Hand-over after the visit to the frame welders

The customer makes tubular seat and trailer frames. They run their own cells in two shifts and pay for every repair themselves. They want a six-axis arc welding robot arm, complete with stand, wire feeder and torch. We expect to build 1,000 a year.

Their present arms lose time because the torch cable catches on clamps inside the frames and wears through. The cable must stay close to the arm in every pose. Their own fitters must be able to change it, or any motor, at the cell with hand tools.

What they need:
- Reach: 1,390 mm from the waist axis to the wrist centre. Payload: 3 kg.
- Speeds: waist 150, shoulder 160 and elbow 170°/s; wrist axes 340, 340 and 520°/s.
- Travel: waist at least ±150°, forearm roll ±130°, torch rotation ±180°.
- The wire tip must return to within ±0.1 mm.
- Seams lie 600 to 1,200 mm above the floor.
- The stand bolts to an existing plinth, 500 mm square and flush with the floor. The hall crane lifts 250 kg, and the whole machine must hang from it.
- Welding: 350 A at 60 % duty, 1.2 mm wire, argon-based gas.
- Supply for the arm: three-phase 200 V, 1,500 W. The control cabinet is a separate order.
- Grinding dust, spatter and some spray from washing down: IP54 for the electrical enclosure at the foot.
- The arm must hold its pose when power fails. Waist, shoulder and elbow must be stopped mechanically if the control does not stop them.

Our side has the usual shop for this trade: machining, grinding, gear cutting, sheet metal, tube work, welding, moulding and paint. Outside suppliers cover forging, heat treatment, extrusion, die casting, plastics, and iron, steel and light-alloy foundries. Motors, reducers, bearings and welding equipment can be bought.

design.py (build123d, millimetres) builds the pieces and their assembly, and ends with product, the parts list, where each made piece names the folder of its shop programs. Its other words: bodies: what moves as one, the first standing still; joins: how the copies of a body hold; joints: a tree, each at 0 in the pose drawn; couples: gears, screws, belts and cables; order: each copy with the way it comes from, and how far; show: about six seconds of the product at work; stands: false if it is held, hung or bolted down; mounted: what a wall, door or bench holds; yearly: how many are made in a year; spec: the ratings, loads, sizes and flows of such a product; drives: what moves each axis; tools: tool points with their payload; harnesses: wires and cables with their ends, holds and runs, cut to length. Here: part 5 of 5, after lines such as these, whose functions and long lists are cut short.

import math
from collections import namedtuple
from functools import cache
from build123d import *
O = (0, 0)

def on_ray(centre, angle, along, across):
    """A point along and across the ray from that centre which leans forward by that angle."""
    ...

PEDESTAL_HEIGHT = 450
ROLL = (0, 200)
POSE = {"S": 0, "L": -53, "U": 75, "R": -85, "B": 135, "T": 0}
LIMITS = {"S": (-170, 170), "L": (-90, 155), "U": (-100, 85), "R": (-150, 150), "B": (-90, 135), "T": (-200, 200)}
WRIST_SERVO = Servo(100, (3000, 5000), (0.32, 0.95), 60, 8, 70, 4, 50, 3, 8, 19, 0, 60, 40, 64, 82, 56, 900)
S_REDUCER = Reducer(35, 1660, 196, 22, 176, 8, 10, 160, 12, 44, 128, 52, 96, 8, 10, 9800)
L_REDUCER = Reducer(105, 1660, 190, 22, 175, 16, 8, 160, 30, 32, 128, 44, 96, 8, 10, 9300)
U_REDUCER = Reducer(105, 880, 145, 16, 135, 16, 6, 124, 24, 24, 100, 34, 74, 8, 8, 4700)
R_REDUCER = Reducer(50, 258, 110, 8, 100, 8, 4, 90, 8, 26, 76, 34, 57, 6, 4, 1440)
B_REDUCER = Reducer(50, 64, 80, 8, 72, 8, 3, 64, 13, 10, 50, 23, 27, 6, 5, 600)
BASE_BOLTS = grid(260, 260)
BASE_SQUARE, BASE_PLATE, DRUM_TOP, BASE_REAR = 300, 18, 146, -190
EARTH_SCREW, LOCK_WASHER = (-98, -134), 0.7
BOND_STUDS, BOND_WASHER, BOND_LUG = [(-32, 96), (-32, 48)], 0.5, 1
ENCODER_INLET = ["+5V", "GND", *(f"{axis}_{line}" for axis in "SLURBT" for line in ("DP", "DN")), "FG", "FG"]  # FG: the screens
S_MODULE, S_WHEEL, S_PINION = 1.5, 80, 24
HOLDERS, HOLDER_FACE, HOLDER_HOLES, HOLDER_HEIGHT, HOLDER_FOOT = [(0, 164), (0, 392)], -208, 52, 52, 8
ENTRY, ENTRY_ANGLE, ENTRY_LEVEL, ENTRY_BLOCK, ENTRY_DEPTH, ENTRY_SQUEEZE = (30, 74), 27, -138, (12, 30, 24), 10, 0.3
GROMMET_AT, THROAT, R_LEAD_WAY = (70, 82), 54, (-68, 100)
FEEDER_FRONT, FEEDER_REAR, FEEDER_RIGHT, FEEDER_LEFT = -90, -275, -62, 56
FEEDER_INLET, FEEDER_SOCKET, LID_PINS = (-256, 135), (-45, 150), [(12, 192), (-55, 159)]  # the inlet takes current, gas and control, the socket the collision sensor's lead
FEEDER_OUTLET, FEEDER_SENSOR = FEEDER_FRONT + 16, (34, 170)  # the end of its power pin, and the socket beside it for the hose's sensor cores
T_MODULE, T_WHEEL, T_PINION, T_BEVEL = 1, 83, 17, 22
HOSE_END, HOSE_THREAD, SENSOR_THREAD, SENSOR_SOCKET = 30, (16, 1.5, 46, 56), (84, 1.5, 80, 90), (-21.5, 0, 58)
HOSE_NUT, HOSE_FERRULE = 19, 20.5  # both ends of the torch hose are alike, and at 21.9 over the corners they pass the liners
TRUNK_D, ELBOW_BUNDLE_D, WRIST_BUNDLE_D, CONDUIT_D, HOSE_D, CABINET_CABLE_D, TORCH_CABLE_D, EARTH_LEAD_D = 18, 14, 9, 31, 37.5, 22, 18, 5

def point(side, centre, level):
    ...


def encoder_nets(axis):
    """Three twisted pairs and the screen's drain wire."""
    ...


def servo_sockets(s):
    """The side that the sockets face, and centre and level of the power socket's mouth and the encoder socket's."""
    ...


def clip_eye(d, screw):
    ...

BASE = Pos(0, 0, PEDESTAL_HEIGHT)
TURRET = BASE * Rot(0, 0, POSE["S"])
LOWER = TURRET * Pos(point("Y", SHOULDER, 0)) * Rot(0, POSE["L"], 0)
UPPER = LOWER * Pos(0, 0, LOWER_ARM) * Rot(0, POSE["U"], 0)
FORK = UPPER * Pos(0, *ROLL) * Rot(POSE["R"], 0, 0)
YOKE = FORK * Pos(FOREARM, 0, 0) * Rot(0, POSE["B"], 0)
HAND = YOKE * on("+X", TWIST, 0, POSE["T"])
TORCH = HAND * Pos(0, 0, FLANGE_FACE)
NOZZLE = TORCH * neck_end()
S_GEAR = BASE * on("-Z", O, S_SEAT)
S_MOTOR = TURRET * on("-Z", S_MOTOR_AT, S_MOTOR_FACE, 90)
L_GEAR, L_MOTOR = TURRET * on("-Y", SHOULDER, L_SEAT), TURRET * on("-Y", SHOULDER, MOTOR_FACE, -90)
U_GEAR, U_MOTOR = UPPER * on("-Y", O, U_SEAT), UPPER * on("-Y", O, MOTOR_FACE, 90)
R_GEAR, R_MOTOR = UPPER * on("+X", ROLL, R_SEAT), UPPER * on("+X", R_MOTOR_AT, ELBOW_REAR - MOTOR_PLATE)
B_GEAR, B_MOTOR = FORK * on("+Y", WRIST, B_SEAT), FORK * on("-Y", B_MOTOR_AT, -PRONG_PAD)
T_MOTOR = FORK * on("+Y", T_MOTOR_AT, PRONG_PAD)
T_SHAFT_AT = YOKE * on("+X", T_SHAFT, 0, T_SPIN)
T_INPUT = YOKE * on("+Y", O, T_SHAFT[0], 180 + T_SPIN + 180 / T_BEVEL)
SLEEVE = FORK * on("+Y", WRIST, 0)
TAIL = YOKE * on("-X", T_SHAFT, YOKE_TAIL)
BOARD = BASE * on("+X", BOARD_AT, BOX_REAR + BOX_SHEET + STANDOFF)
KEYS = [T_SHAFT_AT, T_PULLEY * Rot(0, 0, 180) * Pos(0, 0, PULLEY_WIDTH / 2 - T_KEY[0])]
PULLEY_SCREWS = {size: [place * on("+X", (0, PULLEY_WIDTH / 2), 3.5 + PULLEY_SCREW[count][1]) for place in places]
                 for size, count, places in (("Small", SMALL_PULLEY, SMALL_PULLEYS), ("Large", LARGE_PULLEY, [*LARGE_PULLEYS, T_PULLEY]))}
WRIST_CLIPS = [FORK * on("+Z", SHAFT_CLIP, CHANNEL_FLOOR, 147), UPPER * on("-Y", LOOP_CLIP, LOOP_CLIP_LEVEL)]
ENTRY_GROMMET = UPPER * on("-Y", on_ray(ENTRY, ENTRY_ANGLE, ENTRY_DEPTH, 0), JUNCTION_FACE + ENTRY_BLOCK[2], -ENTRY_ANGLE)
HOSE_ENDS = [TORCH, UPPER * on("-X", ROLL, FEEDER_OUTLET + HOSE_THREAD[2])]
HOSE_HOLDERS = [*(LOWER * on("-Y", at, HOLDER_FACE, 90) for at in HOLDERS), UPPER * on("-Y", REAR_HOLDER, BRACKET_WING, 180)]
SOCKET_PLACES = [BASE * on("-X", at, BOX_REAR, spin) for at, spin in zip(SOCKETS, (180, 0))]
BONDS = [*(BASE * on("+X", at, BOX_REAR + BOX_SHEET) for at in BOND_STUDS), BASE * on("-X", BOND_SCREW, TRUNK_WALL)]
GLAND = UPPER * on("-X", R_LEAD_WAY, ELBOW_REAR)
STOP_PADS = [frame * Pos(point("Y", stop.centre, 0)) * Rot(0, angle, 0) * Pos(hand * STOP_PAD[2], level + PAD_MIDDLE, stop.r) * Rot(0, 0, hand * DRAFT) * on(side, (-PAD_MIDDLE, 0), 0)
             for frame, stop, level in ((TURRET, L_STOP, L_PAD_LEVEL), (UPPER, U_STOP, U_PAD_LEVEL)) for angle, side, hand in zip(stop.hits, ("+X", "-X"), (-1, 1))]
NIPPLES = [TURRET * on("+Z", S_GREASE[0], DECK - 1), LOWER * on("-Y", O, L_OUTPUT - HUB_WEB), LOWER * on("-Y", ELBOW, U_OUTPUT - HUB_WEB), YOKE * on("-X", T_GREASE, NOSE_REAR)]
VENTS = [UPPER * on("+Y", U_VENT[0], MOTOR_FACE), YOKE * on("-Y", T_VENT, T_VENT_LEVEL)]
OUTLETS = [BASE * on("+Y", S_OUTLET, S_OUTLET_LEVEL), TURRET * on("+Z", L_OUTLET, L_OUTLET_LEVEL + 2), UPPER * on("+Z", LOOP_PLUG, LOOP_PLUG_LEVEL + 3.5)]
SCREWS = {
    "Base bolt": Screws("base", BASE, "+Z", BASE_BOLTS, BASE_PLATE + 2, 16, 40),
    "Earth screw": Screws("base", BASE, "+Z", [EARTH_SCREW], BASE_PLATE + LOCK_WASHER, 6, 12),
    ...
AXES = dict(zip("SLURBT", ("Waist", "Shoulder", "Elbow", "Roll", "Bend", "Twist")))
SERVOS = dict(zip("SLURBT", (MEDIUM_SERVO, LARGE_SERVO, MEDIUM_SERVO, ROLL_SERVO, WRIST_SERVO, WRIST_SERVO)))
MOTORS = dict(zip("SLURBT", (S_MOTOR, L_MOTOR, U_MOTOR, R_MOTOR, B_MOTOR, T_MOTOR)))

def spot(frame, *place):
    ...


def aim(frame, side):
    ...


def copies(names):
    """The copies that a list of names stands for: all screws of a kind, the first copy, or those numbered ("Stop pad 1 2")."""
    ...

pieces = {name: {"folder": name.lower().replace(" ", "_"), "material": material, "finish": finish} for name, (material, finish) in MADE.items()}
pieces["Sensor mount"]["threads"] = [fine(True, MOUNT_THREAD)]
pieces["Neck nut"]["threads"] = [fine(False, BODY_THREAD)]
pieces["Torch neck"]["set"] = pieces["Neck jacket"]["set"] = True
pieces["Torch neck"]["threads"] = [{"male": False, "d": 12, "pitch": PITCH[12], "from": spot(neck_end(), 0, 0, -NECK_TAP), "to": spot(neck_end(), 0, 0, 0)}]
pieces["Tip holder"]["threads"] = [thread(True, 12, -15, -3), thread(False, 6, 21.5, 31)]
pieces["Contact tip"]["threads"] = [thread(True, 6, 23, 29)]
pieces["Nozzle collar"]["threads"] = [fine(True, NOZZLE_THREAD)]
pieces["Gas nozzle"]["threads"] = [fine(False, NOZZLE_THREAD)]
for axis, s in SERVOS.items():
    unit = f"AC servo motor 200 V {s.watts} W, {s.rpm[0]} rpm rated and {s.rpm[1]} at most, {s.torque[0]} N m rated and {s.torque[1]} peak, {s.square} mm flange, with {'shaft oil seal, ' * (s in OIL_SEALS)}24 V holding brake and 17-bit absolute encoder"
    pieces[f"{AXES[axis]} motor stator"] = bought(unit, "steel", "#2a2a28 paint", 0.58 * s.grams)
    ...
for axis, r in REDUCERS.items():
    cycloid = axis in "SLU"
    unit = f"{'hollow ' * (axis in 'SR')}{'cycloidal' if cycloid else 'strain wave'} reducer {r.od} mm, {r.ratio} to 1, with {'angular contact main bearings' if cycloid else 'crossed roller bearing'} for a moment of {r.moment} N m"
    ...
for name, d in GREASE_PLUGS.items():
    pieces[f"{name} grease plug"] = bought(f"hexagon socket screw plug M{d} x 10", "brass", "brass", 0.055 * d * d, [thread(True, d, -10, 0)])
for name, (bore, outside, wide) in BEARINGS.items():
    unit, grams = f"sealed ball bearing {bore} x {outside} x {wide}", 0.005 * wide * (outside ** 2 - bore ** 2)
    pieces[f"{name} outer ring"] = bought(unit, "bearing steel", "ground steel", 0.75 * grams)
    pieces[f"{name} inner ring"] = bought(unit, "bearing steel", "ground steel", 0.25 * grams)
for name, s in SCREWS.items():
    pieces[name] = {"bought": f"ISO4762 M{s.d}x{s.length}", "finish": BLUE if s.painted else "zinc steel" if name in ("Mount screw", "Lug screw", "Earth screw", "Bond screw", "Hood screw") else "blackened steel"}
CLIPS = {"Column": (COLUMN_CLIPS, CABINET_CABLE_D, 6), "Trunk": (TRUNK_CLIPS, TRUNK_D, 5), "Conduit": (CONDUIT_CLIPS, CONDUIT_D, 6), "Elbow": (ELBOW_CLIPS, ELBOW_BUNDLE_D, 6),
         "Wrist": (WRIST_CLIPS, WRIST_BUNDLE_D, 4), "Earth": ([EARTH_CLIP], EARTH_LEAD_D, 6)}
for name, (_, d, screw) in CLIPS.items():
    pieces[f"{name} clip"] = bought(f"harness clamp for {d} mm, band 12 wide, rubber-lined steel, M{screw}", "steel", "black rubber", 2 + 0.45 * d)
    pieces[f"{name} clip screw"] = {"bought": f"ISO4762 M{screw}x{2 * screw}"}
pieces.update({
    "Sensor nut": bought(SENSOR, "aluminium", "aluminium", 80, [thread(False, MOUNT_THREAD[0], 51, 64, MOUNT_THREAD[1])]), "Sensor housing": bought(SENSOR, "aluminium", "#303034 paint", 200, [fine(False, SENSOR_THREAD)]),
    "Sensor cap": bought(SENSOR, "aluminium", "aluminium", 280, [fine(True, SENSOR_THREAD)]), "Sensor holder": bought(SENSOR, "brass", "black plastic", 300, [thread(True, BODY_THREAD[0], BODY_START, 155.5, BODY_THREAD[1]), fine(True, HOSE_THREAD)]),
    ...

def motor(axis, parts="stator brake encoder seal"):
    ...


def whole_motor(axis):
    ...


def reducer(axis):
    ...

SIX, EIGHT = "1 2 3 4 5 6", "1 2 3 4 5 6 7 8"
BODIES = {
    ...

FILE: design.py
    "elbow": f"Elbow housing, Rear cap, Junction cover, Window cover, Bearing retainer, {motor('U')}, {motor('R')}, Elbow reducer case, Elbow reducer seal, Elbow motor O-ring, Roll reducer case, Stop pad 3 4, Gland, "
             "Elbow case O-ring, Vent ring 1, Feeder washer 1 2, Roll bearing outer ring, Roll seal, Motor plate 1, Roll belt, Feeder bracket, Feeder case, Feeder lid, Hose holder 3, Holder nut 1 2, Elbow clip, Elbow clip screw, Grommet, "
             "Entry grommet, Wrist clip 2, Wrist clip screw 2, Loop grease plug, Belt shutter, Liner seal, Hose nut 2",
    "fork": f"Fork, Roll shaft, Seal ring, Fork dowel, Wrist clip, Wrist clip screw, Cable liner, Root liner, Fork washer {SIX}, Roll reducer output, Roll bearing inner ring, Right prong cover, Left prong cover, {motor('B')}, {motor('T')}, Motor plate 2 3, Bend belt, Twist belt, "
            "Bend reducer case, Bearing sleeve, Sleeve shim, Yoke bearing inner ring, Pinion bearing outer ring 1 2",
    "yoke": "Yoke, Nose cap, Tail cap, Cable keeper, Bend reducer output, Yoke bearing outer ring, Flange front bearing outer ring, Flange rear bearing outer ring, Shaft front bearing outer ring, Shaft tail bearing outer ring, Flange seal, Flange shim, "
            "Room cap, Grease nipple 4, Vent ring 2",
    "flange": "Hollow flange, Flange front bearing inner ring, Flange rear bearing inner ring, Tool dowel, Insulating adapter, Clamp ring, Nut ring, Sensor mount, Sensor nut, Sensor housing, Sensor cap, Sensor holder, "
              "Hose nut, Torch body, Neck nut, Neck connector, Neck O-ring, Torch neck, Neck sleeve, Neck jacket, Wire liner, Nozzle collar, Spatter guard, Tip holder, Contact tip, Gas nozzle",
    "S input": "Waist reducer input", "S rotor": "Waist motor rotor, Waist pinion, Pinion washer",
    "L rotor": "Shoulder motor rotor, Shoulder reducer input", "U rotor": "Elbow motor rotor, Elbow reducer input",
    "R input": "Roll reducer input, Hollow pulley", "R rotor": "Roll motor rotor, Large pulley 1, Large pulley screw 1",
    "B input": "Bend reducer input, Large pulley 2, Large pulley screw 2", "B rotor": "Bend motor rotor, Small pulley 1, Small pulley screw 1",
    "T shaft": "Twist shaft, Key, Bevel wheel, Wheel shim, Shaft washer, Shaft front bearing inner ring, Shaft tail bearing inner ring",
    "T input": "Bevel pinion, Pinion shim, Pinion bearing inner ring 1 2, Key 2, Twist pulley, Large pulley screw 3",
    "T rotor": "Twist motor rotor, Small pulley 2, Small pulley screw 2",
}

JOINS = {
    "weld": ["Pedestal column, Pedestal foot", "Pedestal top, Pedestal column"],  # MAG fillets all round
    "glue": ["Stop pad 1, Turret", "Stop pad 2, Turret", "Stop pad 3, Elbow housing", "Stop pad 4, Elbow housing", "Torch body, Neck nut",
             *(f"{part} {n}, {host}" for part, host in (("Waist buffer", "Waist stop dog"), ("Left-hand seam bead", "Connector box"), ("Right-hand seam bead", "Connector box")) for n in (1, 2))],
    "solder": ["Neck connector, Torch neck"],  # silver brazed
    "snap": ["Plug hood 1, Socket 1", "Plug hood 2, Socket 2"],  # the sockets' levers are swung over the pegs by hand
    "press": ["Cable tube, Base", "Tube seal, Turret", "Roll seal, Bearing retainer", "Flange seal, Nose cap", "Cable liner, Roll shaft", "Hollow pulley, Roll reducer input",
              "Flange front bearing outer ring, Nose cap", "Flange front bearing inner ring, Hollow flange", "Flange rear bearing outer ring, Yoke", "Flange rear bearing inner ring, Hollow flange",
              "Yoke bearing outer ring, Yoke", "Yoke bearing inner ring, Bearing sleeve", "Shaft front bearing inner ring, Twist shaft", "Shaft tail bearing inner ring, Twist shaft",
              "Roll bearing inner ring, Roll shaft", "Seal ring, Fork", "Fork dowel, Roll shaft", "Room cap, Yoke", "Waist stop pin, Turret", "Dog pin, Base", "Root liner, Fork", "Nozzle collar, Neck jacket",
              "Tool dowel, Hollow flange", *(f"{AXES[axis]} dowel, {AXES[axis]} reducer output" for axis in "SLU"),
              *(f"Pinion bearing outer ring {n}, Bearing sleeve" for n in (1, 2)), *(f"Pinion bearing inner ring {n}, Bevel pinion" for n in (1, 2)),
              *(f"{part} {n}, {host}" for part, host in (("Base dowel", "Pedestal top"), ("Earth stud", "Connector box"), ("Hatch nut", "Connector box")) for n in (1, 2))],
}


def hinge(name, carrier, moves, frame, side):
    joint = {"name": name, "type": "hinge", "on": carrier, "moves": moves, "at": spot(frame, 0, 0, 0), "axis": aim(frame, side)}
    return {**joint, "range": [limit - POSE[name] for limit in LIMITS[name]]} if name in LIMITS else joint


def couple(follows, drive, between, **how):
    return {"follows": follows, "drive": drive, "between": copies(between), **how}


def put(names, frame=None, side="+Z", travel=40):
    return {"put": copies(names), **({"from": aim(frame, side), "travel": travel} if frame is not None else {})}


def screw_in(name, sunk=2):
    return put(name, SCREWS[name].frame, SCREWS[name].side, SCREWS[name].length + sunk)


def bolt_down(name):
    return [{"put": [f"{name}-{n + 1}"], "path": [[0, 0, 45], [x, y, 0]]} for n, (x, y) in enumerate(BASE_BOLTS)]


def led_in(names, frame, *moves):
    return {**put(names), "path": [aim(frame, move) for move in moves]}


def bearing(name, number=1):
    return f"{name} outer ring {number}, {name} inner ring {number}"


def belt_on(name):
    return {"put": copies(name), "in_place": "wound"}  # it is endless, and is slipped over its pulleys with the motor slid in


def group(name, *steps):
    return {"group": name, "steps": list(steps)}


def pulley_on(size, number, frame):
    return put(f"{size} pulley {number}", frame), put(f"{size} pulley screw {number}", PULLEY_SCREWS[size][number - 1])


def cycloid_in(axis, frame):
    name = AXES[axis]
    return (group(f"{axis} reducer", put(reducer(axis)), put(f"{name} case O-ring", frame, "-Z"), put(f"{name} dowel", frame)),
            put(f"@{axis} reducer", frame), screw_in(f"{name} case screw"))


def clip_on(kind, number=1):
    return [put(f"{kind} {piece} {number}", CLIPS[kind][0][number - 1]) for piece in ("clip", "clip screw")]


# The arm is built and wired on a stand that leaves the base open below, and is then set on its pedestal.
arm_steps = [
    group("base", put("Base"), put("Waist stop dog", BASE), put("Dog pin", BASE, "-X"), put("Waist buffer 1 2", BASE)),
    group("waist", put("Turret"), put("Tube seal", BASE, "-Z"), put("Waist stop pin", BASE, "-Z"), *cycloid_in("S", S_GEAR), put("Waist output O-ring", S_GEAR),
          put("@base", S_GEAR), screw_in("Waist output screw"), put("Cable tube", S_GEAR), put("Waist grease plug", OUTLETS[0])),
    put("@waist"),
    group("waist motor", put(whole_motor("S")), put("Waist motor O-ring", S_MOTOR), put("Waist pinion", S_MOTOR), put("Pinion washer", S_MOTOR), screw_in("Waist pinion screw")),
    put("Grease nipple 1", NIPPLES[0]), put("@waist motor", TURRET), screw_in("Waist motor screw"),
    put("Access plate", TURRET, "+Y"), screw_in("Access plate screw"), screw_in("Lug screw"), put("Stop pad 1", STOP_PADS[0]), put("Stop pad 2", STOP_PADS[1]),
    *cycloid_in("L", L_GEAR), put("Shoulder grease plug", OUTLETS[1]),
    group("shoulder motor", put(whole_motor("L")), put("Shoulder motor O-ring", L_MOTOR)),
    put("@shoulder motor", L_MOTOR, "-Z"), screw_in("Shoulder motor screw"), screw_in("Shoulder input screw"),
    put("Shoulder output O-ring", L_GEAR), put("Lower arm", L_GEAR), put(f"Shoulder washer {EIGHT}", L_GEAR), screw_in("Shoulder output screw"),
    group("twist shaft", put("Twist shaft"), put(bearing("Shaft front bearing"), TAIL), put("Key", KEYS[0], "+X")),
    # a tube through the empty seal seat backs the front bearing's inner ring for the flange, which then stands on its tool face for the rear bearing
    group("nose", put("Nose cap"), put(bearing("Flange front bearing"), TAIL), put("Hollow flange", TAIL), put(bearing("Flange rear bearing"), TAIL), put("Flange seal", HAND), put("Tool dowel", HAND)),
    # the yoke's bearing is pressed on by its inner ring, hard against the shim
    # a tube through the sleeve backs the first pinion bearing's inner ring for the pinion; the second is pressed on both its rings at once, with the anvil under sleeve and pinion
    group("twist input", put("Bearing sleeve"), put("Sleeve shim", SLEEVE, "-Z"), put(bearing("Yoke bearing"), SLEEVE, "-Z"),
          put(bearing("Pinion bearing"), SLEEVE, "-Z"), put("Pinion shim", SLEEVE, "-Z"), put("Bevel pinion", SLEEVE, "-Z"),
          put(bearing("Pinion bearing", 2), SLEEVE), put("Key 2", KEYS[1], "+X")),
    group("forearm",
          put("Fork"), put("Seal ring", FORK, "-X"), put("Root liner", FORK, "-X"), put("Yoke", FORK, "+X", 240), put(reducer("B"), B_MOTOR), screw_in("Bend case screw"), screw_in("Bend output screw"), *pulley_on("Large", 2, B_MOTOR),
          put("Room cap", SLEEVE), put("@twist shaft", HAND, travel=220), put("Bevel wheel", TAIL), put("Wheel shim", TAIL), put(bearing("Shaft tail bearing"), TAIL),
          put("Shaft washer", TAIL), screw_in("Shaft end screw"), put("Tail cap", TAIL), screw_in("Tail cap screw"),
          # the yoke's nose is warmed to 70 C, so that the rear bearing's outer ring slides into its seat with no force through the balls
          put("Flange shim", HAND), put("@nose", HAND), screw_in("Nose cap screw"),
          put("Grease nipple 4", NIPPLES[3]), put("Vent ring 2", VENTS[1]), screw_in("Nose vent screw"), put("Cable keeper", YOKE), screw_in("Keeper screw"),
          # its left hub is warmed likewise, so that the yoke's bearing slides down to its shoulder while the mitre gears are felt into mesh
          put("@twist input", SLEEVE), screw_in("Sleeve screw"), put("Twist pulley", SLEEVE), put("Large pulley screw 3", PULLEY_SCREWS["Large"][2])),
    group("bend motor", put(whole_motor("B")), put("Motor plate 2", B_MOTOR), screw_in("Bend motor screw"), *pulley_on("Small", 1, B_MOTOR)),
    group("twist motor", put(whole_motor("T")), put("Motor plate 3", T_MOTOR), screw_in("Twist motor screw"), *pulley_on("Small", 2, T_MOTOR)),
    group("roll motor", put(whole_motor("R")), put("Motor plate 1", R_MOTOR), screw_in("Roll motor screw"), *pulley_on("Large", 1, R_MOTOR)),
    group("elbow motor", put(whole_motor("U")), put("Elbow motor O-ring", U_MOTOR)),
    group("roll shaft", put("Roll shaft"), put(bearing("Roll bearing"), R_GEAR), put("Fork dowel", R_GEAR)),
    group("R reducer", put(reducer("R")), put("Hollow pulley", UPPER, "-X")),  # the anvil stands under the hollow shaft's far end
    group("upper arm",
          put("Elbow housing"), put("Stop pad 3", STOP_PADS[2]), put("Stop pad 4", STOP_PADS[3]), put("Gland", GLAND),
          put("@roll shaft", R_GEAR), put("Bearing retainer", R_GEAR), screw_in("Retainer screw"), put("Roll seal", R_GEAR),
          put("Cable liner", UPPER, "-X"), put("@R reducer", UPPER, "-X"), screw_in("Roll case screw"), screw_in("Roll output screw", 75),
          put("@forearm", R_GEAR), led_in(f"Fork washer {SIX}", FORK, (20, 0, 0), (0, 0, 150)), led_in("Fork screw", FORK, (60, 0, 0), (0, 0, 150)),
          put("@bend motor", B_MOTOR), belt_on("Bend belt"), screw_in("Bend plate screw"), put("@twist motor", T_MOTOR), belt_on("Twist belt"), screw_in("Twist plate screw"),
          led_in("Wrist clip", FORK, (0, -42, 0), (0, 0, 72), (-18, 66, 22), (0, 0, 80)), put("Wrist clip screw", FORK, travel=150), *clip_on("Wrist", 2), put("Loop grease plug", OUTLETS[2]),
          put("Belt shutter", UPPER, "-X"), put("@roll motor", UPPER, "-X"), belt_on("Roll belt"), screw_in("Roll plate screw"),
          group("rear cap", put("Rear cap"), put("Liner seal", UPPER, "+X")), put("@rear cap", UPPER, "-X"), screw_in("Rear cap screw"), *cycloid_in("U", U_GEAR), put("Vent ring 1", VENTS[0]), screw_in("Elbow vent screw"),
          put("@elbow motor", UPPER, "+Y"), screw_in("Elbow motor screw"), screw_in("Elbow input screw"), put("Elbow output O-ring", U_GEAR), put("Grommet", UPPER, "+Y")),
    put("@upper arm", UPPER, "+Y"), put(f"Elbow washer {EIGHT}", U_GEAR), screw_in("Elbow output screw"), put("Grease nipple 2 3", U_GEAR),
    *clip_on("Trunk", 1), *clip_on("Trunk", 2), *clip_on("Conduit", 1), *clip_on("Conduit", 2), *clip_on("Elbow"), put("Entry grommet", ENTRY_GROMMET),
    group("box", put("Connector box"), {**put("Left-hand seam bead 1 2, Right-hand seam bead 1 2"), "in_place": "poured"},
          put("Earth stud 1 2", BASE, "-X"), put("Hatch nut 1 2", BASE, "-Y"), put("Socket 1 2", BASE, "-X"), screw_in("Socket screw"), put(f"Socket nut {EIGHT}", BOARD),
          put("Bond washer 1 2", BOARD), put("Bond nut 1 2", BOARD), put("Standoff 1 2 3 4", BOARD), screw_in("Standoff screw"), put("Battery board", BOARD), screw_in("Board screw")),
    put("Box gasket", BASE, "-X"), put("Bond washer 3", BONDS[2]), screw_in("Bond screw"), put("@box", BASE, "-X"), screw_in("Box screw"), put("Hatch gasket", BASE, "+Y"), put("Battery hatch", BASE, "+Y"), screw_in("Hatch screw"),
    put("Turret hood", TURRET), screw_in("Hood screw", 140),
    put("Junction cover", U_GEAR), screw_in("Junction cover screw"), put("Window cover", UPPER, "+Y"), screw_in("Window cover screw"),
    put("Right prong cover", FORK, "-Y"), screw_in("Right cover screw", 15), put("Left prong cover", FORK, "+Y"), screw_in("Left cover screw", 15),
]
order = [
    put("Pedestal foot"), put("Pedestal column", BASE), put("Pedestal top", BASE), put("Base dowel 1 2", BASE),
    group("arm", *arm_steps), put("@arm", BASE), *bolt_down("Base washer"), *bolt_down("Base bolt"), put("Earth lock washer", BASE), screw_in("Earth screw"),
    group("adapter", put("Insulating adapter"), put("Nut ring", TORCH, "-Z"), put("Clamp ring", TORCH)),
    put("@adapter", TORCH), screw_in("Adapter screw"), put("Sensor mount", TORCH), screw_in("Mount screw"),
    # from between the prongs, the torch hose is pushed out through the wrist and coupled to the sensor; its other end then goes back through the liners to the feeder
    group("sensor", put("Sensor nut, Sensor housing, Sensor cap, Sensor holder"), put("Hose nut", TORCH, "-Z")), put("@sensor", TORCH),
    group("feeder", put("Feeder bracket"), put("Hose holder 3", U_GEAR), screw_in("Rear holder screw"), put("Holder nut 1 2", UPPER, "+Y")),
    put("@feeder", UPPER, "-X"), screw_in("Bracket screw"), put("Feeder case, Feeder lid", UPPER), put("Feeder washer 1 2", UPPER, "-Z"), screw_in("Feeder bolt"), put("Hose holder 1 2", U_GEAR), screw_in("Holder screw"),
    led_in("Hose nut 2", FORK, (300, 0, 0), (0, 0, 150)), put("Neck O-ring", TORCH), group("torch body", put("Neck nut"), put("Torch body", TORCH)),
    group("conductor", put("Torch neck"), put("Neck connector", TORCH, "-Z")),
    # both tubes are cut to length and nested while they are straight, and then go through the bender together, clocked by the connector's slot; the collar is pressed on last
    group("neck", put("@conductor"), put("@torch body", TORCH, travel=260), {**put("Neck sleeve"), "in_place": "threaded"}, put("Neck jacket", TORCH, travel=260), put("Nozzle collar", NOZZLE)),
    put("@neck", TORCH), put("Spatter guard", NOZZLE), put("Tip holder", NOZZLE), {**put("Wire liner"), "in_place": "threaded"}, put("Contact tip", NOZZLE), put("Gas nozzle", NOZZLE),
    *clip_on("Column", 1), *clip_on("Column", 2), *clip_on("Earth"), put("Plug hood 1 2", BASE, "-X"),
]

# Wiring. Drives, brake outputs, safety relays and the stop buttons that cut them are in the controller's cabinet.
#   200 V three-phase, from one drive an axis: power cable, Socket-2, arm harness; S and U 3.8 A, L 7 A, R 1.4 A, B and T 0.9 A
#   24 V, from one brake output an axis, the same way: 0.3 to 0.4 A each
#   5 V and six serial data pairs: encoder cable, Socket-1, battery board, one screened cable to each encoder; 0.13 A each; the screens go back on FG to the cabinet
#   3.6 V, from the board's cell, beside the 5 V: keeps the turn counts
#   protective earth: one core to each motor; the power socket's frame to the box, the box to the base, the base to the works' earth
#   350 A at 60 % duty, or 270 A without end, and shielding gas, from the welding source: supply hose, feeder, torch hose, power pin, neck connector, neck, tip holder, tip; back by the source's work lead
#   42 V 4 A for the feeder's motor, 5 V for its encoder, 24 V for the gas valve and the collision sensor: supply hose, and on to the sensor in the torch hose
PHASES = {"S": ("AWG20", 3.8), "L": ("AWG16", 7), "U": ("AWG20", 3.8), "R": ("AWG24", 1.4), "B": ("AWG24", 0.9), "T": ("AWG24", 0.9)}
ENCODER_COLOURS = ("red", "black", "orange", "brown", "blue", "violet", "grey")
WRIST_PLUGS = {"wrist power": (64.5, "Micro-Fit 2x6"), "wrist encoder": (42.5, "Micro-Fit 2x7")}
ROLLING_LOOP = [(54, 81, 45), (54, 78, 80), (54, 74, 115), (54, 70, 150), (54, 67, 185), (54, 64, 215), (59, 68, 232), (73, 71, 242),
                (90, 71, 242), (104, 68, 232), (109, 64, 215), (108, 62, 180), (106, 60, 145), (103, 57, 110), (100, 55, 75)]


def led(frame, *places):
    return [spot(frame, *place) for place in places]


def round_roll(*places):
    """Points in the ring chamber: x, radius, and angle over the top from the right."""
    return [spot(UPPER, x, -r * math.cos(math.radians(angle)), ROLL[1] + r * math.sin(math.radians(angle))) for x, r, angle in places]


def passing(frame, place, side, **how):
    return {"at": spot(frame, *place), "along": aim(frame, side), **how}


def ending(frame, place, side, by, **how):
    return {"at": spot(frame, *place), "out": aim(frame, side), "by": by, **how}


def contacts(number, count):
    """Crimp contacts, which click into the back of a socket."""
    frame = SOCKET_PLACES[number - 1]
    pins = {str(k + 1): spot(frame, 4.7 * (k % 6 - 2.5), 4.7 * (k // 6 - (count - 1) // 6 / 2), -10) for k in range(count)}
    return ending(frame, (0, 0, -10), "-Z", "ferrule", on=f"Socket-{number}", pins=pins)


def motor_plugs(axis, leaving=None):
    side, *mouths = servo_sockets(SERVOS[axis])
    plugs = ("Micro-Fit 2x3", "Micro-Fit 2x4") if SERVOS[axis] is WRIST_SERVO else ("M17 6", "M12 8")
    more = {"row": list(Vector(leaving).cross(Vector(aim(MOTORS[axis], side)))) if leaving else aim(MOTORS[axis], "+X"), "keyed": "by its lead's length and its label", "fitted_in_place": axis in "UR", **({"exit": leaving} if leaving else {})}
    return {f"{axis} {name}": ending(MOTORS[axis], point(side, *mouth), side, plug, on=f"{AXES[axis]} motor {part}-1", **more)
            for name, part, plug, mouth in zip(("power", "encoder"), ("brake", "encoder"), plugs, mouths)}


def motor_wires(axis, start, among, end, beside=None):
    """From the end start, which the axes among share, to the end that the axes beside share."""
    size, amps = PHASES[axis]
    cores = [(f"{axis}_U", size, "red", amps), (f"{axis}_V", size, "white", amps), (f"{axis}_W", size, "black", amps), ("PE", size, "green-yellow", 0),
             (f"{axis}_BRAKE", "AWG24", "brown", 0.4), ("BRAKE_0V", "AWG24", "blue", 0.4)]
    first, last = (len(cores) * axes.index(axis) for axes in (among, beside or axis))
    return [[net, f"{start}.{first + pin}", f"{end}.{last + pin}", f"{gauge} flex {colour}", load] for pin, (net, gauge, colour, load) in enumerate(cores, 1)]


def encoder_cable(axis, start, among, end, beside=None):
    first, last = (len(ENCODER_COLOURS) * axes.index(axis) for axes in (among, beside or axis))
    cores = [[net, str(first + pin), str(last + pin), colour, 0.13 if pin < 3 else 0.02] for pin, (net, colour) in enumerate(zip(encoder_nets(axis), ENCODER_COLOURS), 1)]
    return {"kind": "7x0.14 screened robot cable, three twisted pairs and drain wire", "d": 4.2, "from": start, "to": end, "cores": cores}


def wrist_encoder(axis):
    """Over the roll axis an encoder's four supply cores run as single fine-stranded wires, and only its data pair is screened: the wires, and the cable."""
    cores = encoder_cable(axis, "wrist encoder", "BT", f"{axis} encoder")["cores"]
    return ([[net, f"wrist encoder.{start}", f"{axis} encoder.{end}", f"AWG26 flex {colour}", amps] for net, start, end, colour, amps in cores[:4]],
            {"kind": "2x0.08 screened robot cable, thin-wall ETFE twisted pair and drain wire", "d": 2.6, "from": "wrist encoder", "to": f"{axis} encoder", "cores": cores[4:]})


def wrist_joint(hand, other):
    """The plug pairs behind the junction cover, where the wrist's harness parts from the arm's. Each lies in a service loop, on which it is drawn out of the box to be mated."""
    return {name: ending(UPPER, (x, -142, 168), (0, 0, -hand), plug, row=aim(UPPER, "+X"), body="elbow", mates=f"{other}.{name}")
            for name, (x, plug) in WRIST_PLUGS.items()}


def entering(along, **how):
    """A hold so far in from the junction box's slanted wall."""
    return passing(UPPER, point("Y", on_ray(ENTRY, ENTRY_ANGLE, along, 0), ENTRY_LEVEL), tuple(point("Y", on_ray(O, ENTRY_ANGLE, 1, 0), 0)), **how)


def bond(number, side):
    return ending(BONDS[number - 1], (0, 0, BOND_WASHER), side, "ring M4", on=f"Earth stud-{number}" if number < 3 else "Bond screw-1", row=aim(BONDS[number - 1], "+Z"))


def earth_wire(name, after, start, end, *via):
    return {"name": name, "after": after, "ends": {"start": start, "end": end}, "runs": [["start", *via, "end"]], "wires": [["PE", "start.1", "end.1", "1.5 mm2 flex green-yellow"]]}


def covered(cover, *via):
    return {"via": list(via), "cover": cover}


def clips(*names):
    return {f"{name.lower()} {n}": passing(place * clip_eye(*CLIPS[name][1:]), (0, 0, 0), "+Y", by=f"{name} clip-{n}") for name in names for n, place in enumerate(CLIPS[name][0], 1)}


def cabinet_cable(name, number, amps, loop, *places):
    clip = f"column {number}"
    ends = {"plug": ending(SOCKET_PLACES[number - 1], (0, 0, 76), "+Z", "heavy-duty", on=f"Socket-{number}", drawn=f"Plug hood-{number}"),
            "cabinet": ending(Pos(), (-200 - 30 * number, 380 - 20 * number, CABINET_CABLE_D / 2), (0.6, -0.8, 0), "open")}
    return {"name": name, "ends": ends, "holds": {clip: clips("Column")[clip]}, "runs": [["plug", loop, *led(BASE, *places), clip, 620, "cabinet"]],
            "cables": [{"kind": f"ready-made flex {name.lower()}", "d": CABINET_CABLE_D, "from": "plug", "to": "cabinet", "amps": amps}]}


harnesses = [
    {"name": "Arm", "after": "Grease nipple-3",
     "ends": {"power": contacts(2, 36), "J2": {"board": "Battery board-1", "ref": "J2", "keyed": "white housing"}, "J3": {"board": "Battery board-1", "ref": "J3", "keyed": "red housing"},
              **motor_plugs("S", aim(TURRET, "-Y")), **motor_plugs("L", aim(TURRET, "-Z")), **motor_plugs("U", aim(UPPER, "+Z")), **motor_plugs("R", aim(UPPER, (0.8, -0.6, 0))), **wrist_joint(-1, "Wrist")},
     "holds": {**clips("Trunk", "Conduit", "Elbow"), "gland": passing(GLAND, (0, 0, 16), "+Z", by="Gland-1"),
               "box": passing(BASE, (-162, 66, 82), "+Z"), "deck": passing(TURRET, (0, -46, 247), "-Y"), "waist": passing(TURRET, (14, -42, 296), "+Y"), "shoulder": passing(TURRET, (27, 56, 352), "+Z"),
               "entry": entering(ENTRY_DEPTH, by="Entry grommet-1"), "junction": entering(42), "elbow": passing(UPPER, (70, 66, 82), "+Y"), "roll": passing(GLAND, (0, 0, 34), "+Z")},
     "runs": [covered("braid", "power", 215, *led(BASE, (-205, -12, 70), (-175, -28, 80), (-166, -5, 108), (-168, 40, 112)), "box"),  # a service loop, on which the box comes well clear of the base
              ["J2", 205, *led(BASE, (-205, 38, 38), (-188, 30, 65), (-200, 40, 105), (-185, 62, 112)), "box"], ["J3", 175, *led(BASE, (-208, 44, 56), (-196, 48, 78), (-204, 58, 106), (-186, 70, 114)), "box"],
              covered("tape", "box", 77, "trunk 1"),
              # a slack spiral round the waist axis, which winds and unwinds as the turret turns
              covered("spiral", "trunk 1", 1080, *led(BASE, (-138, -28, 32), (-88, -66, 28), (0, -108, 22), (76, -76, 20), (104, 0, 20), (70, 70, 20), (0, 95, 20), (-63, 63, 20), (-80, 0, 20),
                                                      (-48, -52, 20), (10, -62, 20), (42, -25, 24), (20, 2, 45), (0, 0, 90), (0, 5, 195), (0, -8, 232)), "trunk 2"),
              covered("tape", "trunk 2", 8, "deck"), covered("tape", "deck", 80, *led(TURRET, (6, -71, 273)), "waist"), ["waist", 67, "S power"], ["waist", 78, "S encoder"],
              covered("sleeve", "waist", 127, *led(TURRET, (33, 5, 312), (31, 45, 325)), "shoulder"), covered("sleeve", "shoulder", 110, "L power"), ["shoulder", 140, "L encoder"],
              covered("tape", "deck", 90, *led(TURRET, (-16, -90, 260)), "conduit 1"),
              covered("conduit 23", "conduit 1", 765, *led(TURRET, (68, -182, 318), (122, -186, 405), (98, -170, 482)), *led(LOWER, (0, -165, 130), (0, -165, 300)), "conduit 2"),
              covered("sleeve", "conduit 2", 232, *led(LOWER, (0, -158, 530), (30, -140, 575)), "entry", 18, "elbow 1"), covered("tape", "elbow 1", 14, "junction"),
              *(["junction", 170, *led(UPPER, (x, -118, 150), (x, -103, 185), (x, -121, 211)), name] for name, (x, _) in WRIST_PLUGS.items()),
              covered("sleeve", "junction", 225, *led(UPPER, (58, -105, 130), (62, -75, 100), (68, -40, 82), (70, 40, 82)), "elbow"),
              covered("sleeve", "elbow", 85, "U power"), ["elbow", 110, *led(UPPER, (66, 105, 68)), "U encoder"],
              covered("sleeve", "junction", 165, *led(UPPER, (56, -110, 142), (58, -82, 125), (35, *R_LEAD_WAY)), "gland", 18, "roll"),
              covered("sleeve", "roll", 80, "R power"), ["roll", 125, "R encoder"]],
     "wires": [wire for axis in AXES for wire in motor_wires(axis, "power", "SLURBT", *(("wrist power", "BT") if axis in "BT" else (f"{axis} power",)))],
     "cables": [*(encoder_cable(axis, "J2", "SLU", f"{axis} encoder") for axis in "SLU"), encoder_cable("R", "J3", "RBT", "R encoder"), *(encoder_cable(axis, "J3", "RBT", "wrist encoder", "BT") for axis in "BT")]},
    {"name": "Wrist", "after": "Twist plate screw-1",
     "ends": {**wrist_joint(1, "Arm"), **motor_plugs("B"), **motor_plugs("T")},
     "holds": {**clips("Wrist"), "junction": passing(WRIST_CLIPS[1] * clip_eye(WRIST_BUNDLE_D, 4), (0, -10, 0), "+Y"), "wrist": passing(FORK, (195, 32, -38), (0.15, 0.97, -0.15))},
     "runs": [*([name, 80, *led(UPPER, (x, -124, 126)), "junction"] for name, (x, _) in WRIST_PLUGS.items()),
              # a greased rolling loop between two clips: one leg lies along the chamber's rear wall and one along its front wall
              covered("braid", "junction", 10, "wrist 2", 610, *round_roll(*ROLLING_LOOP), "wrist 1", 124, *led(FORK, (118, 1, -27), (172, 0, -28)), "wrist"),
              ["wrist", 90, *led(FORK, (225, 58, -48)), "B power"], ["wrist", 90, *led(FORK, (222, 60, -60)), "B encoder"],
              *(covered("sleeve", "wrist", length, *led(FORK, (232, 62, -30), (270, 40, -29), (278, 10, -28), (279, -25, -29), (292, -56, z)), plug) for plug, length, z in (("T power", 260, -52), ("T encoder", 200, -40)))],
     "wires": [wire for axis in "BT" for wire in motor_wires(axis, "wrist power", "BT", f"{axis} power") + wrist_encoder(axis)[0]],
     "cables": [wrist_encoder(axis)[1] for axis in "BT"]},
    earth_wire("Socket earth", "Bond washer-1", ending(SOCKET_PLACES[1], (0, -31, -10), "-Z", "ferrule", on="Socket-2"), bond(1, "+Y"), 63),
    earth_wire("Box earth", "Bond washer-3", bond(3, "+Y"), bond(2, "-Y"), 260, *led(BASE, (-165, -62, 70), (-195, -72, 90), (-215, -70, 50), (-235, -45, 20))),
    {"name": "Encoder link", "after": "Board screw-1",
     "ends": {"socket": contacts(1, len(ENCODER_INLET)), "J1": {"board": "Battery board-1", "ref": "J1"}},
     "runs": [covered("twisted", "socket", 165, *led(BASE, (-212, -48, 90), (-204, -5, 110), (-214, 34, 100)), "J1")],
     "wires": [[net, f"socket.{pin}", f"J1.{pin}", f"AWG24 flex {ENCODER_COLOURS[pin - 1 if pin < 3 else 5 - pin % 2]}", 0.8 if pin < 3 else 0.02] for pin, net in enumerate(ENCODER_INLET, 1)]},
    {"name": "Torch hose", "after": "Mount screw-1",
     "ends": {"feeder": ending(HOSE_ENDS[1], (0, 0, HOSE_END), "-Z", "fitting", on="Feeder case-1", drawn="Hose nut-2", after="Hose nut-2"),
              "torch": ending(TORCH, (0, 0, HOSE_END), "-Z", "fitting", on="Sensor holder-1", drawn="Hose nut-1")},
     "runs": [covered("sleeve", "feeder", 932, *led(FORK, (0, 0, 0), (165, 0, 2), (400, 0, 8), (560, 0, 12), (625, 0, -5)), *led(YOKE, (60, 0, 36), (140, 0, 30)), "torch")],
     "cables": [{"kind": "black torsion-rated torch hose with 60 mm2 conductor, wire liner, gas way and two sensor cores", "d": TORCH_CABLE_D, "from": "feeder", "to": "torch", "amps": 270}]},
    {"name": "Sensor tail", "after": "Hose nut-1",  # the torch hose's two sensor cores
     "ends": {"hose": ending(TORCH, (0, HOSE_FERRULE / 2, HOSE_END + 6), "+Y", "lead", on="Hose nut-1"), "sensor": ending(TORCH, SENSOR_SOCKET, "-Z", "M8 3", on="Sensor housing-1")},
     "runs": [covered("twisted", "hose", 60, *led(TORCH, (-4, 22, 30), (-14, 14, 16)), "sensor")],
     "wires": [["CRASH_24V", "hose.1", "sensor.1", "AWG24 flex brown", 0.1], ["CRASH", "hose.2", "sensor.3", "AWG24 flex blue", 0.1]]},
    {"name": "Feeder tail", "after": "Hose nut-2",
     "ends": {"hose": ending(HOSE_ENDS[1], (HOSE_FERRULE / 2, 0, HOSE_END + 6), "+X", "lead", on="Hose nut-2"), "feeder": ending(UPPER, point("X", FEEDER_SENSOR, FEEDER_FRONT), "+X", "M8 3", on="Feeder case-1")},
     "runs": [covered("twisted", "hose", 85, *led(UPPER, (-62, 26, 202), (-44, 38, 198), (-32, 36, 182)), "feeder")],
     "wires": [["CRASH_24V", "hose.1", "feeder.1", "AWG24 flex brown", 0.1], ["CRASH", "hose.2", "feeder.3", "AWG24 flex blue", 0.1]]},
    {"name": "Supply hose",  # it rises from a floor duct beside the pedestal, in a loop that takes up the waist's and the shoulder's whole swing
     "ends": {"source": ending(Pos(), (50, -400, 20), (0.45, -0.9, 0.8), "open"), "feeder": ending(UPPER, point("Y", FEEDER_INLET, FEEDER_RIGHT - 6), "-Y", "fitting", on="Feeder case-1"),
              "sensor": ending(UPPER, point("X", FEEDER_SOCKET, FEEDER_REAR), "-X", "M8 3", on="Feeder case-1")},
     "holds": {f"holder {n}": passing(place, (0, 0, HOLDER_HEIGHT), "+X", by=f"Hose holder-{n}") for n, place in enumerate(HOSE_HOLDERS, 1)},
     "runs": [covered("conduit 28", "source", 1900, *led(TURRET, (235, -635, -275), (560, -630, -300), (600, -420, -170), (482, -342, -50), (360, -305, 145), (282, -284, 257),
                                                         (197, -268, 367), (105, -260, 470)), "holder 1", 229, "holder 2",
                      490, *led(UPPER, (70, -230, -15), (10, -210, 70), (-80, -185, 140)), "holder 3"),
              covered("sleeve", "holder 3", 158, *led(UPPER, (-250, -165, 145), (-262, -125, 140)), "feeder"),
              ["holder 3", 310, *led(UPPER, (-260, -185, 140), (-330, -190, 145), (-380, -130, 150), (-360, -60, 150)), "sensor"]],  # its spare length is kept clear of the lower arm
     "cables": [*({**line, "from": "source", "to": "feeder"} for line in ({"kind": "flex welding cable 60 mm2", "d": 14, "amps": 270}, {"kind": "PU hose 6x4", "d": 6}, {"kind": "flex control cable", "d": 8, "amps": 4})),
                {"kind": "grey flex sensor cable", "d": 5, "from": "source", "to": "sensor", "amps": 0.1}]},
    cabinet_cable("Encoder cable", 1, 1, 520, (-395, -105, 68), (-350, -175, 55), (-260, -165, 20), (-180, -110, -35)),
    cabinet_cable("Power cable", 2, 7, 600, (-410, -80, 65), (-360, -190, 45), (-260, -185, -5), (-175, -135, -70)),
    {"name": "Earth lead",
     "ends": {"screw": ending(BASE, (*EARTH_SCREW, BASE_PLATE - 1 + LOCK_WASHER), (-0.6, -0.8, 0), "ring M6", on="Earth screw-1"), "floor": ending(BASE, (-205, 375, 3 - PEDESTAL_HEIGHT), (0.6, -0.8, 0), "open")},
     "holds": clips("Earth"),
     "runs": [["screw", 215, *led(BASE, (-135, -168, 18), (-172, -152, -5), (-140, -100, -45)), "earth 1", 690, "floor"]], "wires": [["PE", "screw.1", "floor.1", "6 mm2 green-yellow"]]},
]

# At the joint: rated and peak torque in N m, and speed in degrees a second.
RATINGS = {"S": (230, 660, 150), "L": (410, 1000, 160), "U": (165, 410, 170), "R": (26, 73, 340), "B": (18, 34, 340), "T": (5, 10, 520)}
ARM_GRAMS, PEDESTAL_GRAMS, WELDING_GRAMS = 130000, 46000, 10000  # pedestal and welding equipment are estimates

product = {
    "name": "Six-axis arc welding robot",
    "yearly": 1000,

    "pieces": pieces,
    "bodies": {body: copies(", ".join([names, *(name for name, s in SCREWS.items() if s.body == body)])) for body, names in BODIES.items()},
    "joins": [[*copies(pair), kind] for kind, pairs in JOINS.items() for pair in pairs],
    "joints": [
        hinge("S", "base", "turret", S_GEAR, "-Z"), hinge("L", "turret", "lower arm", L_GEAR, "-Z"), hinge("U", "lower arm", "elbow", U_GEAR, "-Z"),
        hinge("R", "elbow", "fork", R_GEAR, "+Z"), hinge("B", "fork", "yoke", B_GEAR, "+Z"), hinge("T", "yoke", "flange", TORCH, "+Z"),
        *(hinge(name, carrier, name, frame, side) for name, carrier, frame, side in (
            ("S input", "turret", S_GEAR, "-Z"), ("S rotor", "turret", S_MOTOR, "-Z"), ("L rotor", "turret", L_MOTOR, "-Z"), ("U rotor", "elbow", U_MOTOR, "-Z"),
            ("R input", "elbow", R_GEAR, "+Z"), ("R rotor", "elbow", R_MOTOR, "+Z"), ("B input", "fork", B_GEAR, "+Z"), ("B rotor", "fork", B_MOTOR, "-Z"),
            ("T shaft", "yoke", T_SHAFT_AT, "+Z"), ("T input", "yoke", T_INPUT, "+Z"), ("T rotor", "fork", T_MOTOR, "+Z"))),
    ],
    "couples": [
        couple("S input", "S", "Waist reducer input, Waist reducer output", ratio=S_REDUCER.ratio, unit=True),
        couple("S rotor", "S input", "Waist pinion, Waist reducer input", ratio=-S_WHEEL / S_PINION),
        couple("L rotor", "L", "Shoulder reducer input, Shoulder reducer output", ratio=L_REDUCER.ratio, unit=True),
        couple("U rotor", "U", "Elbow reducer input, Elbow reducer output", ratio=-U_REDUCER.ratio, unit=True),
        couple("R input", "R", "Roll reducer input, Roll reducer output", ratio=-R_REDUCER.ratio, unit=True),
        couple("R rotor", "R input", "Large pulley 1, Hollow pulley", belt="Roll belt-1"),
        couple("B input", "B", "Bend reducer input, Bend reducer output", ratio=-B_REDUCER.ratio, unit=True),
        couple("B rotor", "B input", "Small pulley 1, Large pulley 2", belt="Bend belt-1"),
        couple("T shaft", "T", "Twist shaft, Hollow flange", ratio=-T_WHEEL / T_PINION),
        couple("T input", "T shaft", "Bevel pinion, Bevel wheel", ratio=1),
        couple("T rotor", "T input", "Small pulley 2, Twist pulley", belt="Twist belt-1"),  # bending the wrist turns this belt too
    ],
    "drives": [{"joint": axis, "by": copies(motor(axis, "stator rotor")), "rated": rated, "peak": peak, "speed": speed, "brake": True, **({"with": "B"} if axis == "T" else {})} for axis, (rated, peak, speed) in RATINGS.items()],
    "tools": [{"on": "Hollow flange-1", "at": spot(TORCH, 0, 0, 0), "payload_kg": 3}],  # in service the torch is this load
    "order": order,
    "harnesses": harnesses,
    "stands": False,
    "mounted": ["Pedestal foot-1"],
    "spec": {"grams": ARM_GRAMS + PEDESTAL_GRAMS + WELDING_GRAMS, "volts": 200, "watts": 1500,
             "flows": [{"of": "argon", "bar": 0.5, "in": spot(TORCH, 2.9, 0, HOSE_END + 3), "out": spot(NOZZLE, 5.5, 0, 43), "bore": 1}]},
    "show": [
        {"move": {"S": -35, "L": 60, "U": -70, "R": 85, "B": -60, "T": 0}, "seconds": 1.5},
        {"move": {"S": -25, "L": 85, "U": -72, "R": 105, "B": -85, "T": -60}, "seconds": 1},
        {"move": {"S": 0, "L": 76, "U": -60, "R": 85, "B": -88, "T": -90}, "seconds": 1.2, "steady": True},
        {"move": {"S": 25, "L": 85, "U": -72, "R": 65, "B": -85, "T": -120}, "seconds": 1.2, "steady": True},
        {"move": {"S": 50, "L": 45, "U": -85, "R": 155, "B": -135, "T": 90}, "seconds": 1.2},
        {"move": {"S": 0, "L": 0, "U": 0, "R": 0, "B": 0, "T": 0}, "seconds": 1.4},
    ],
}
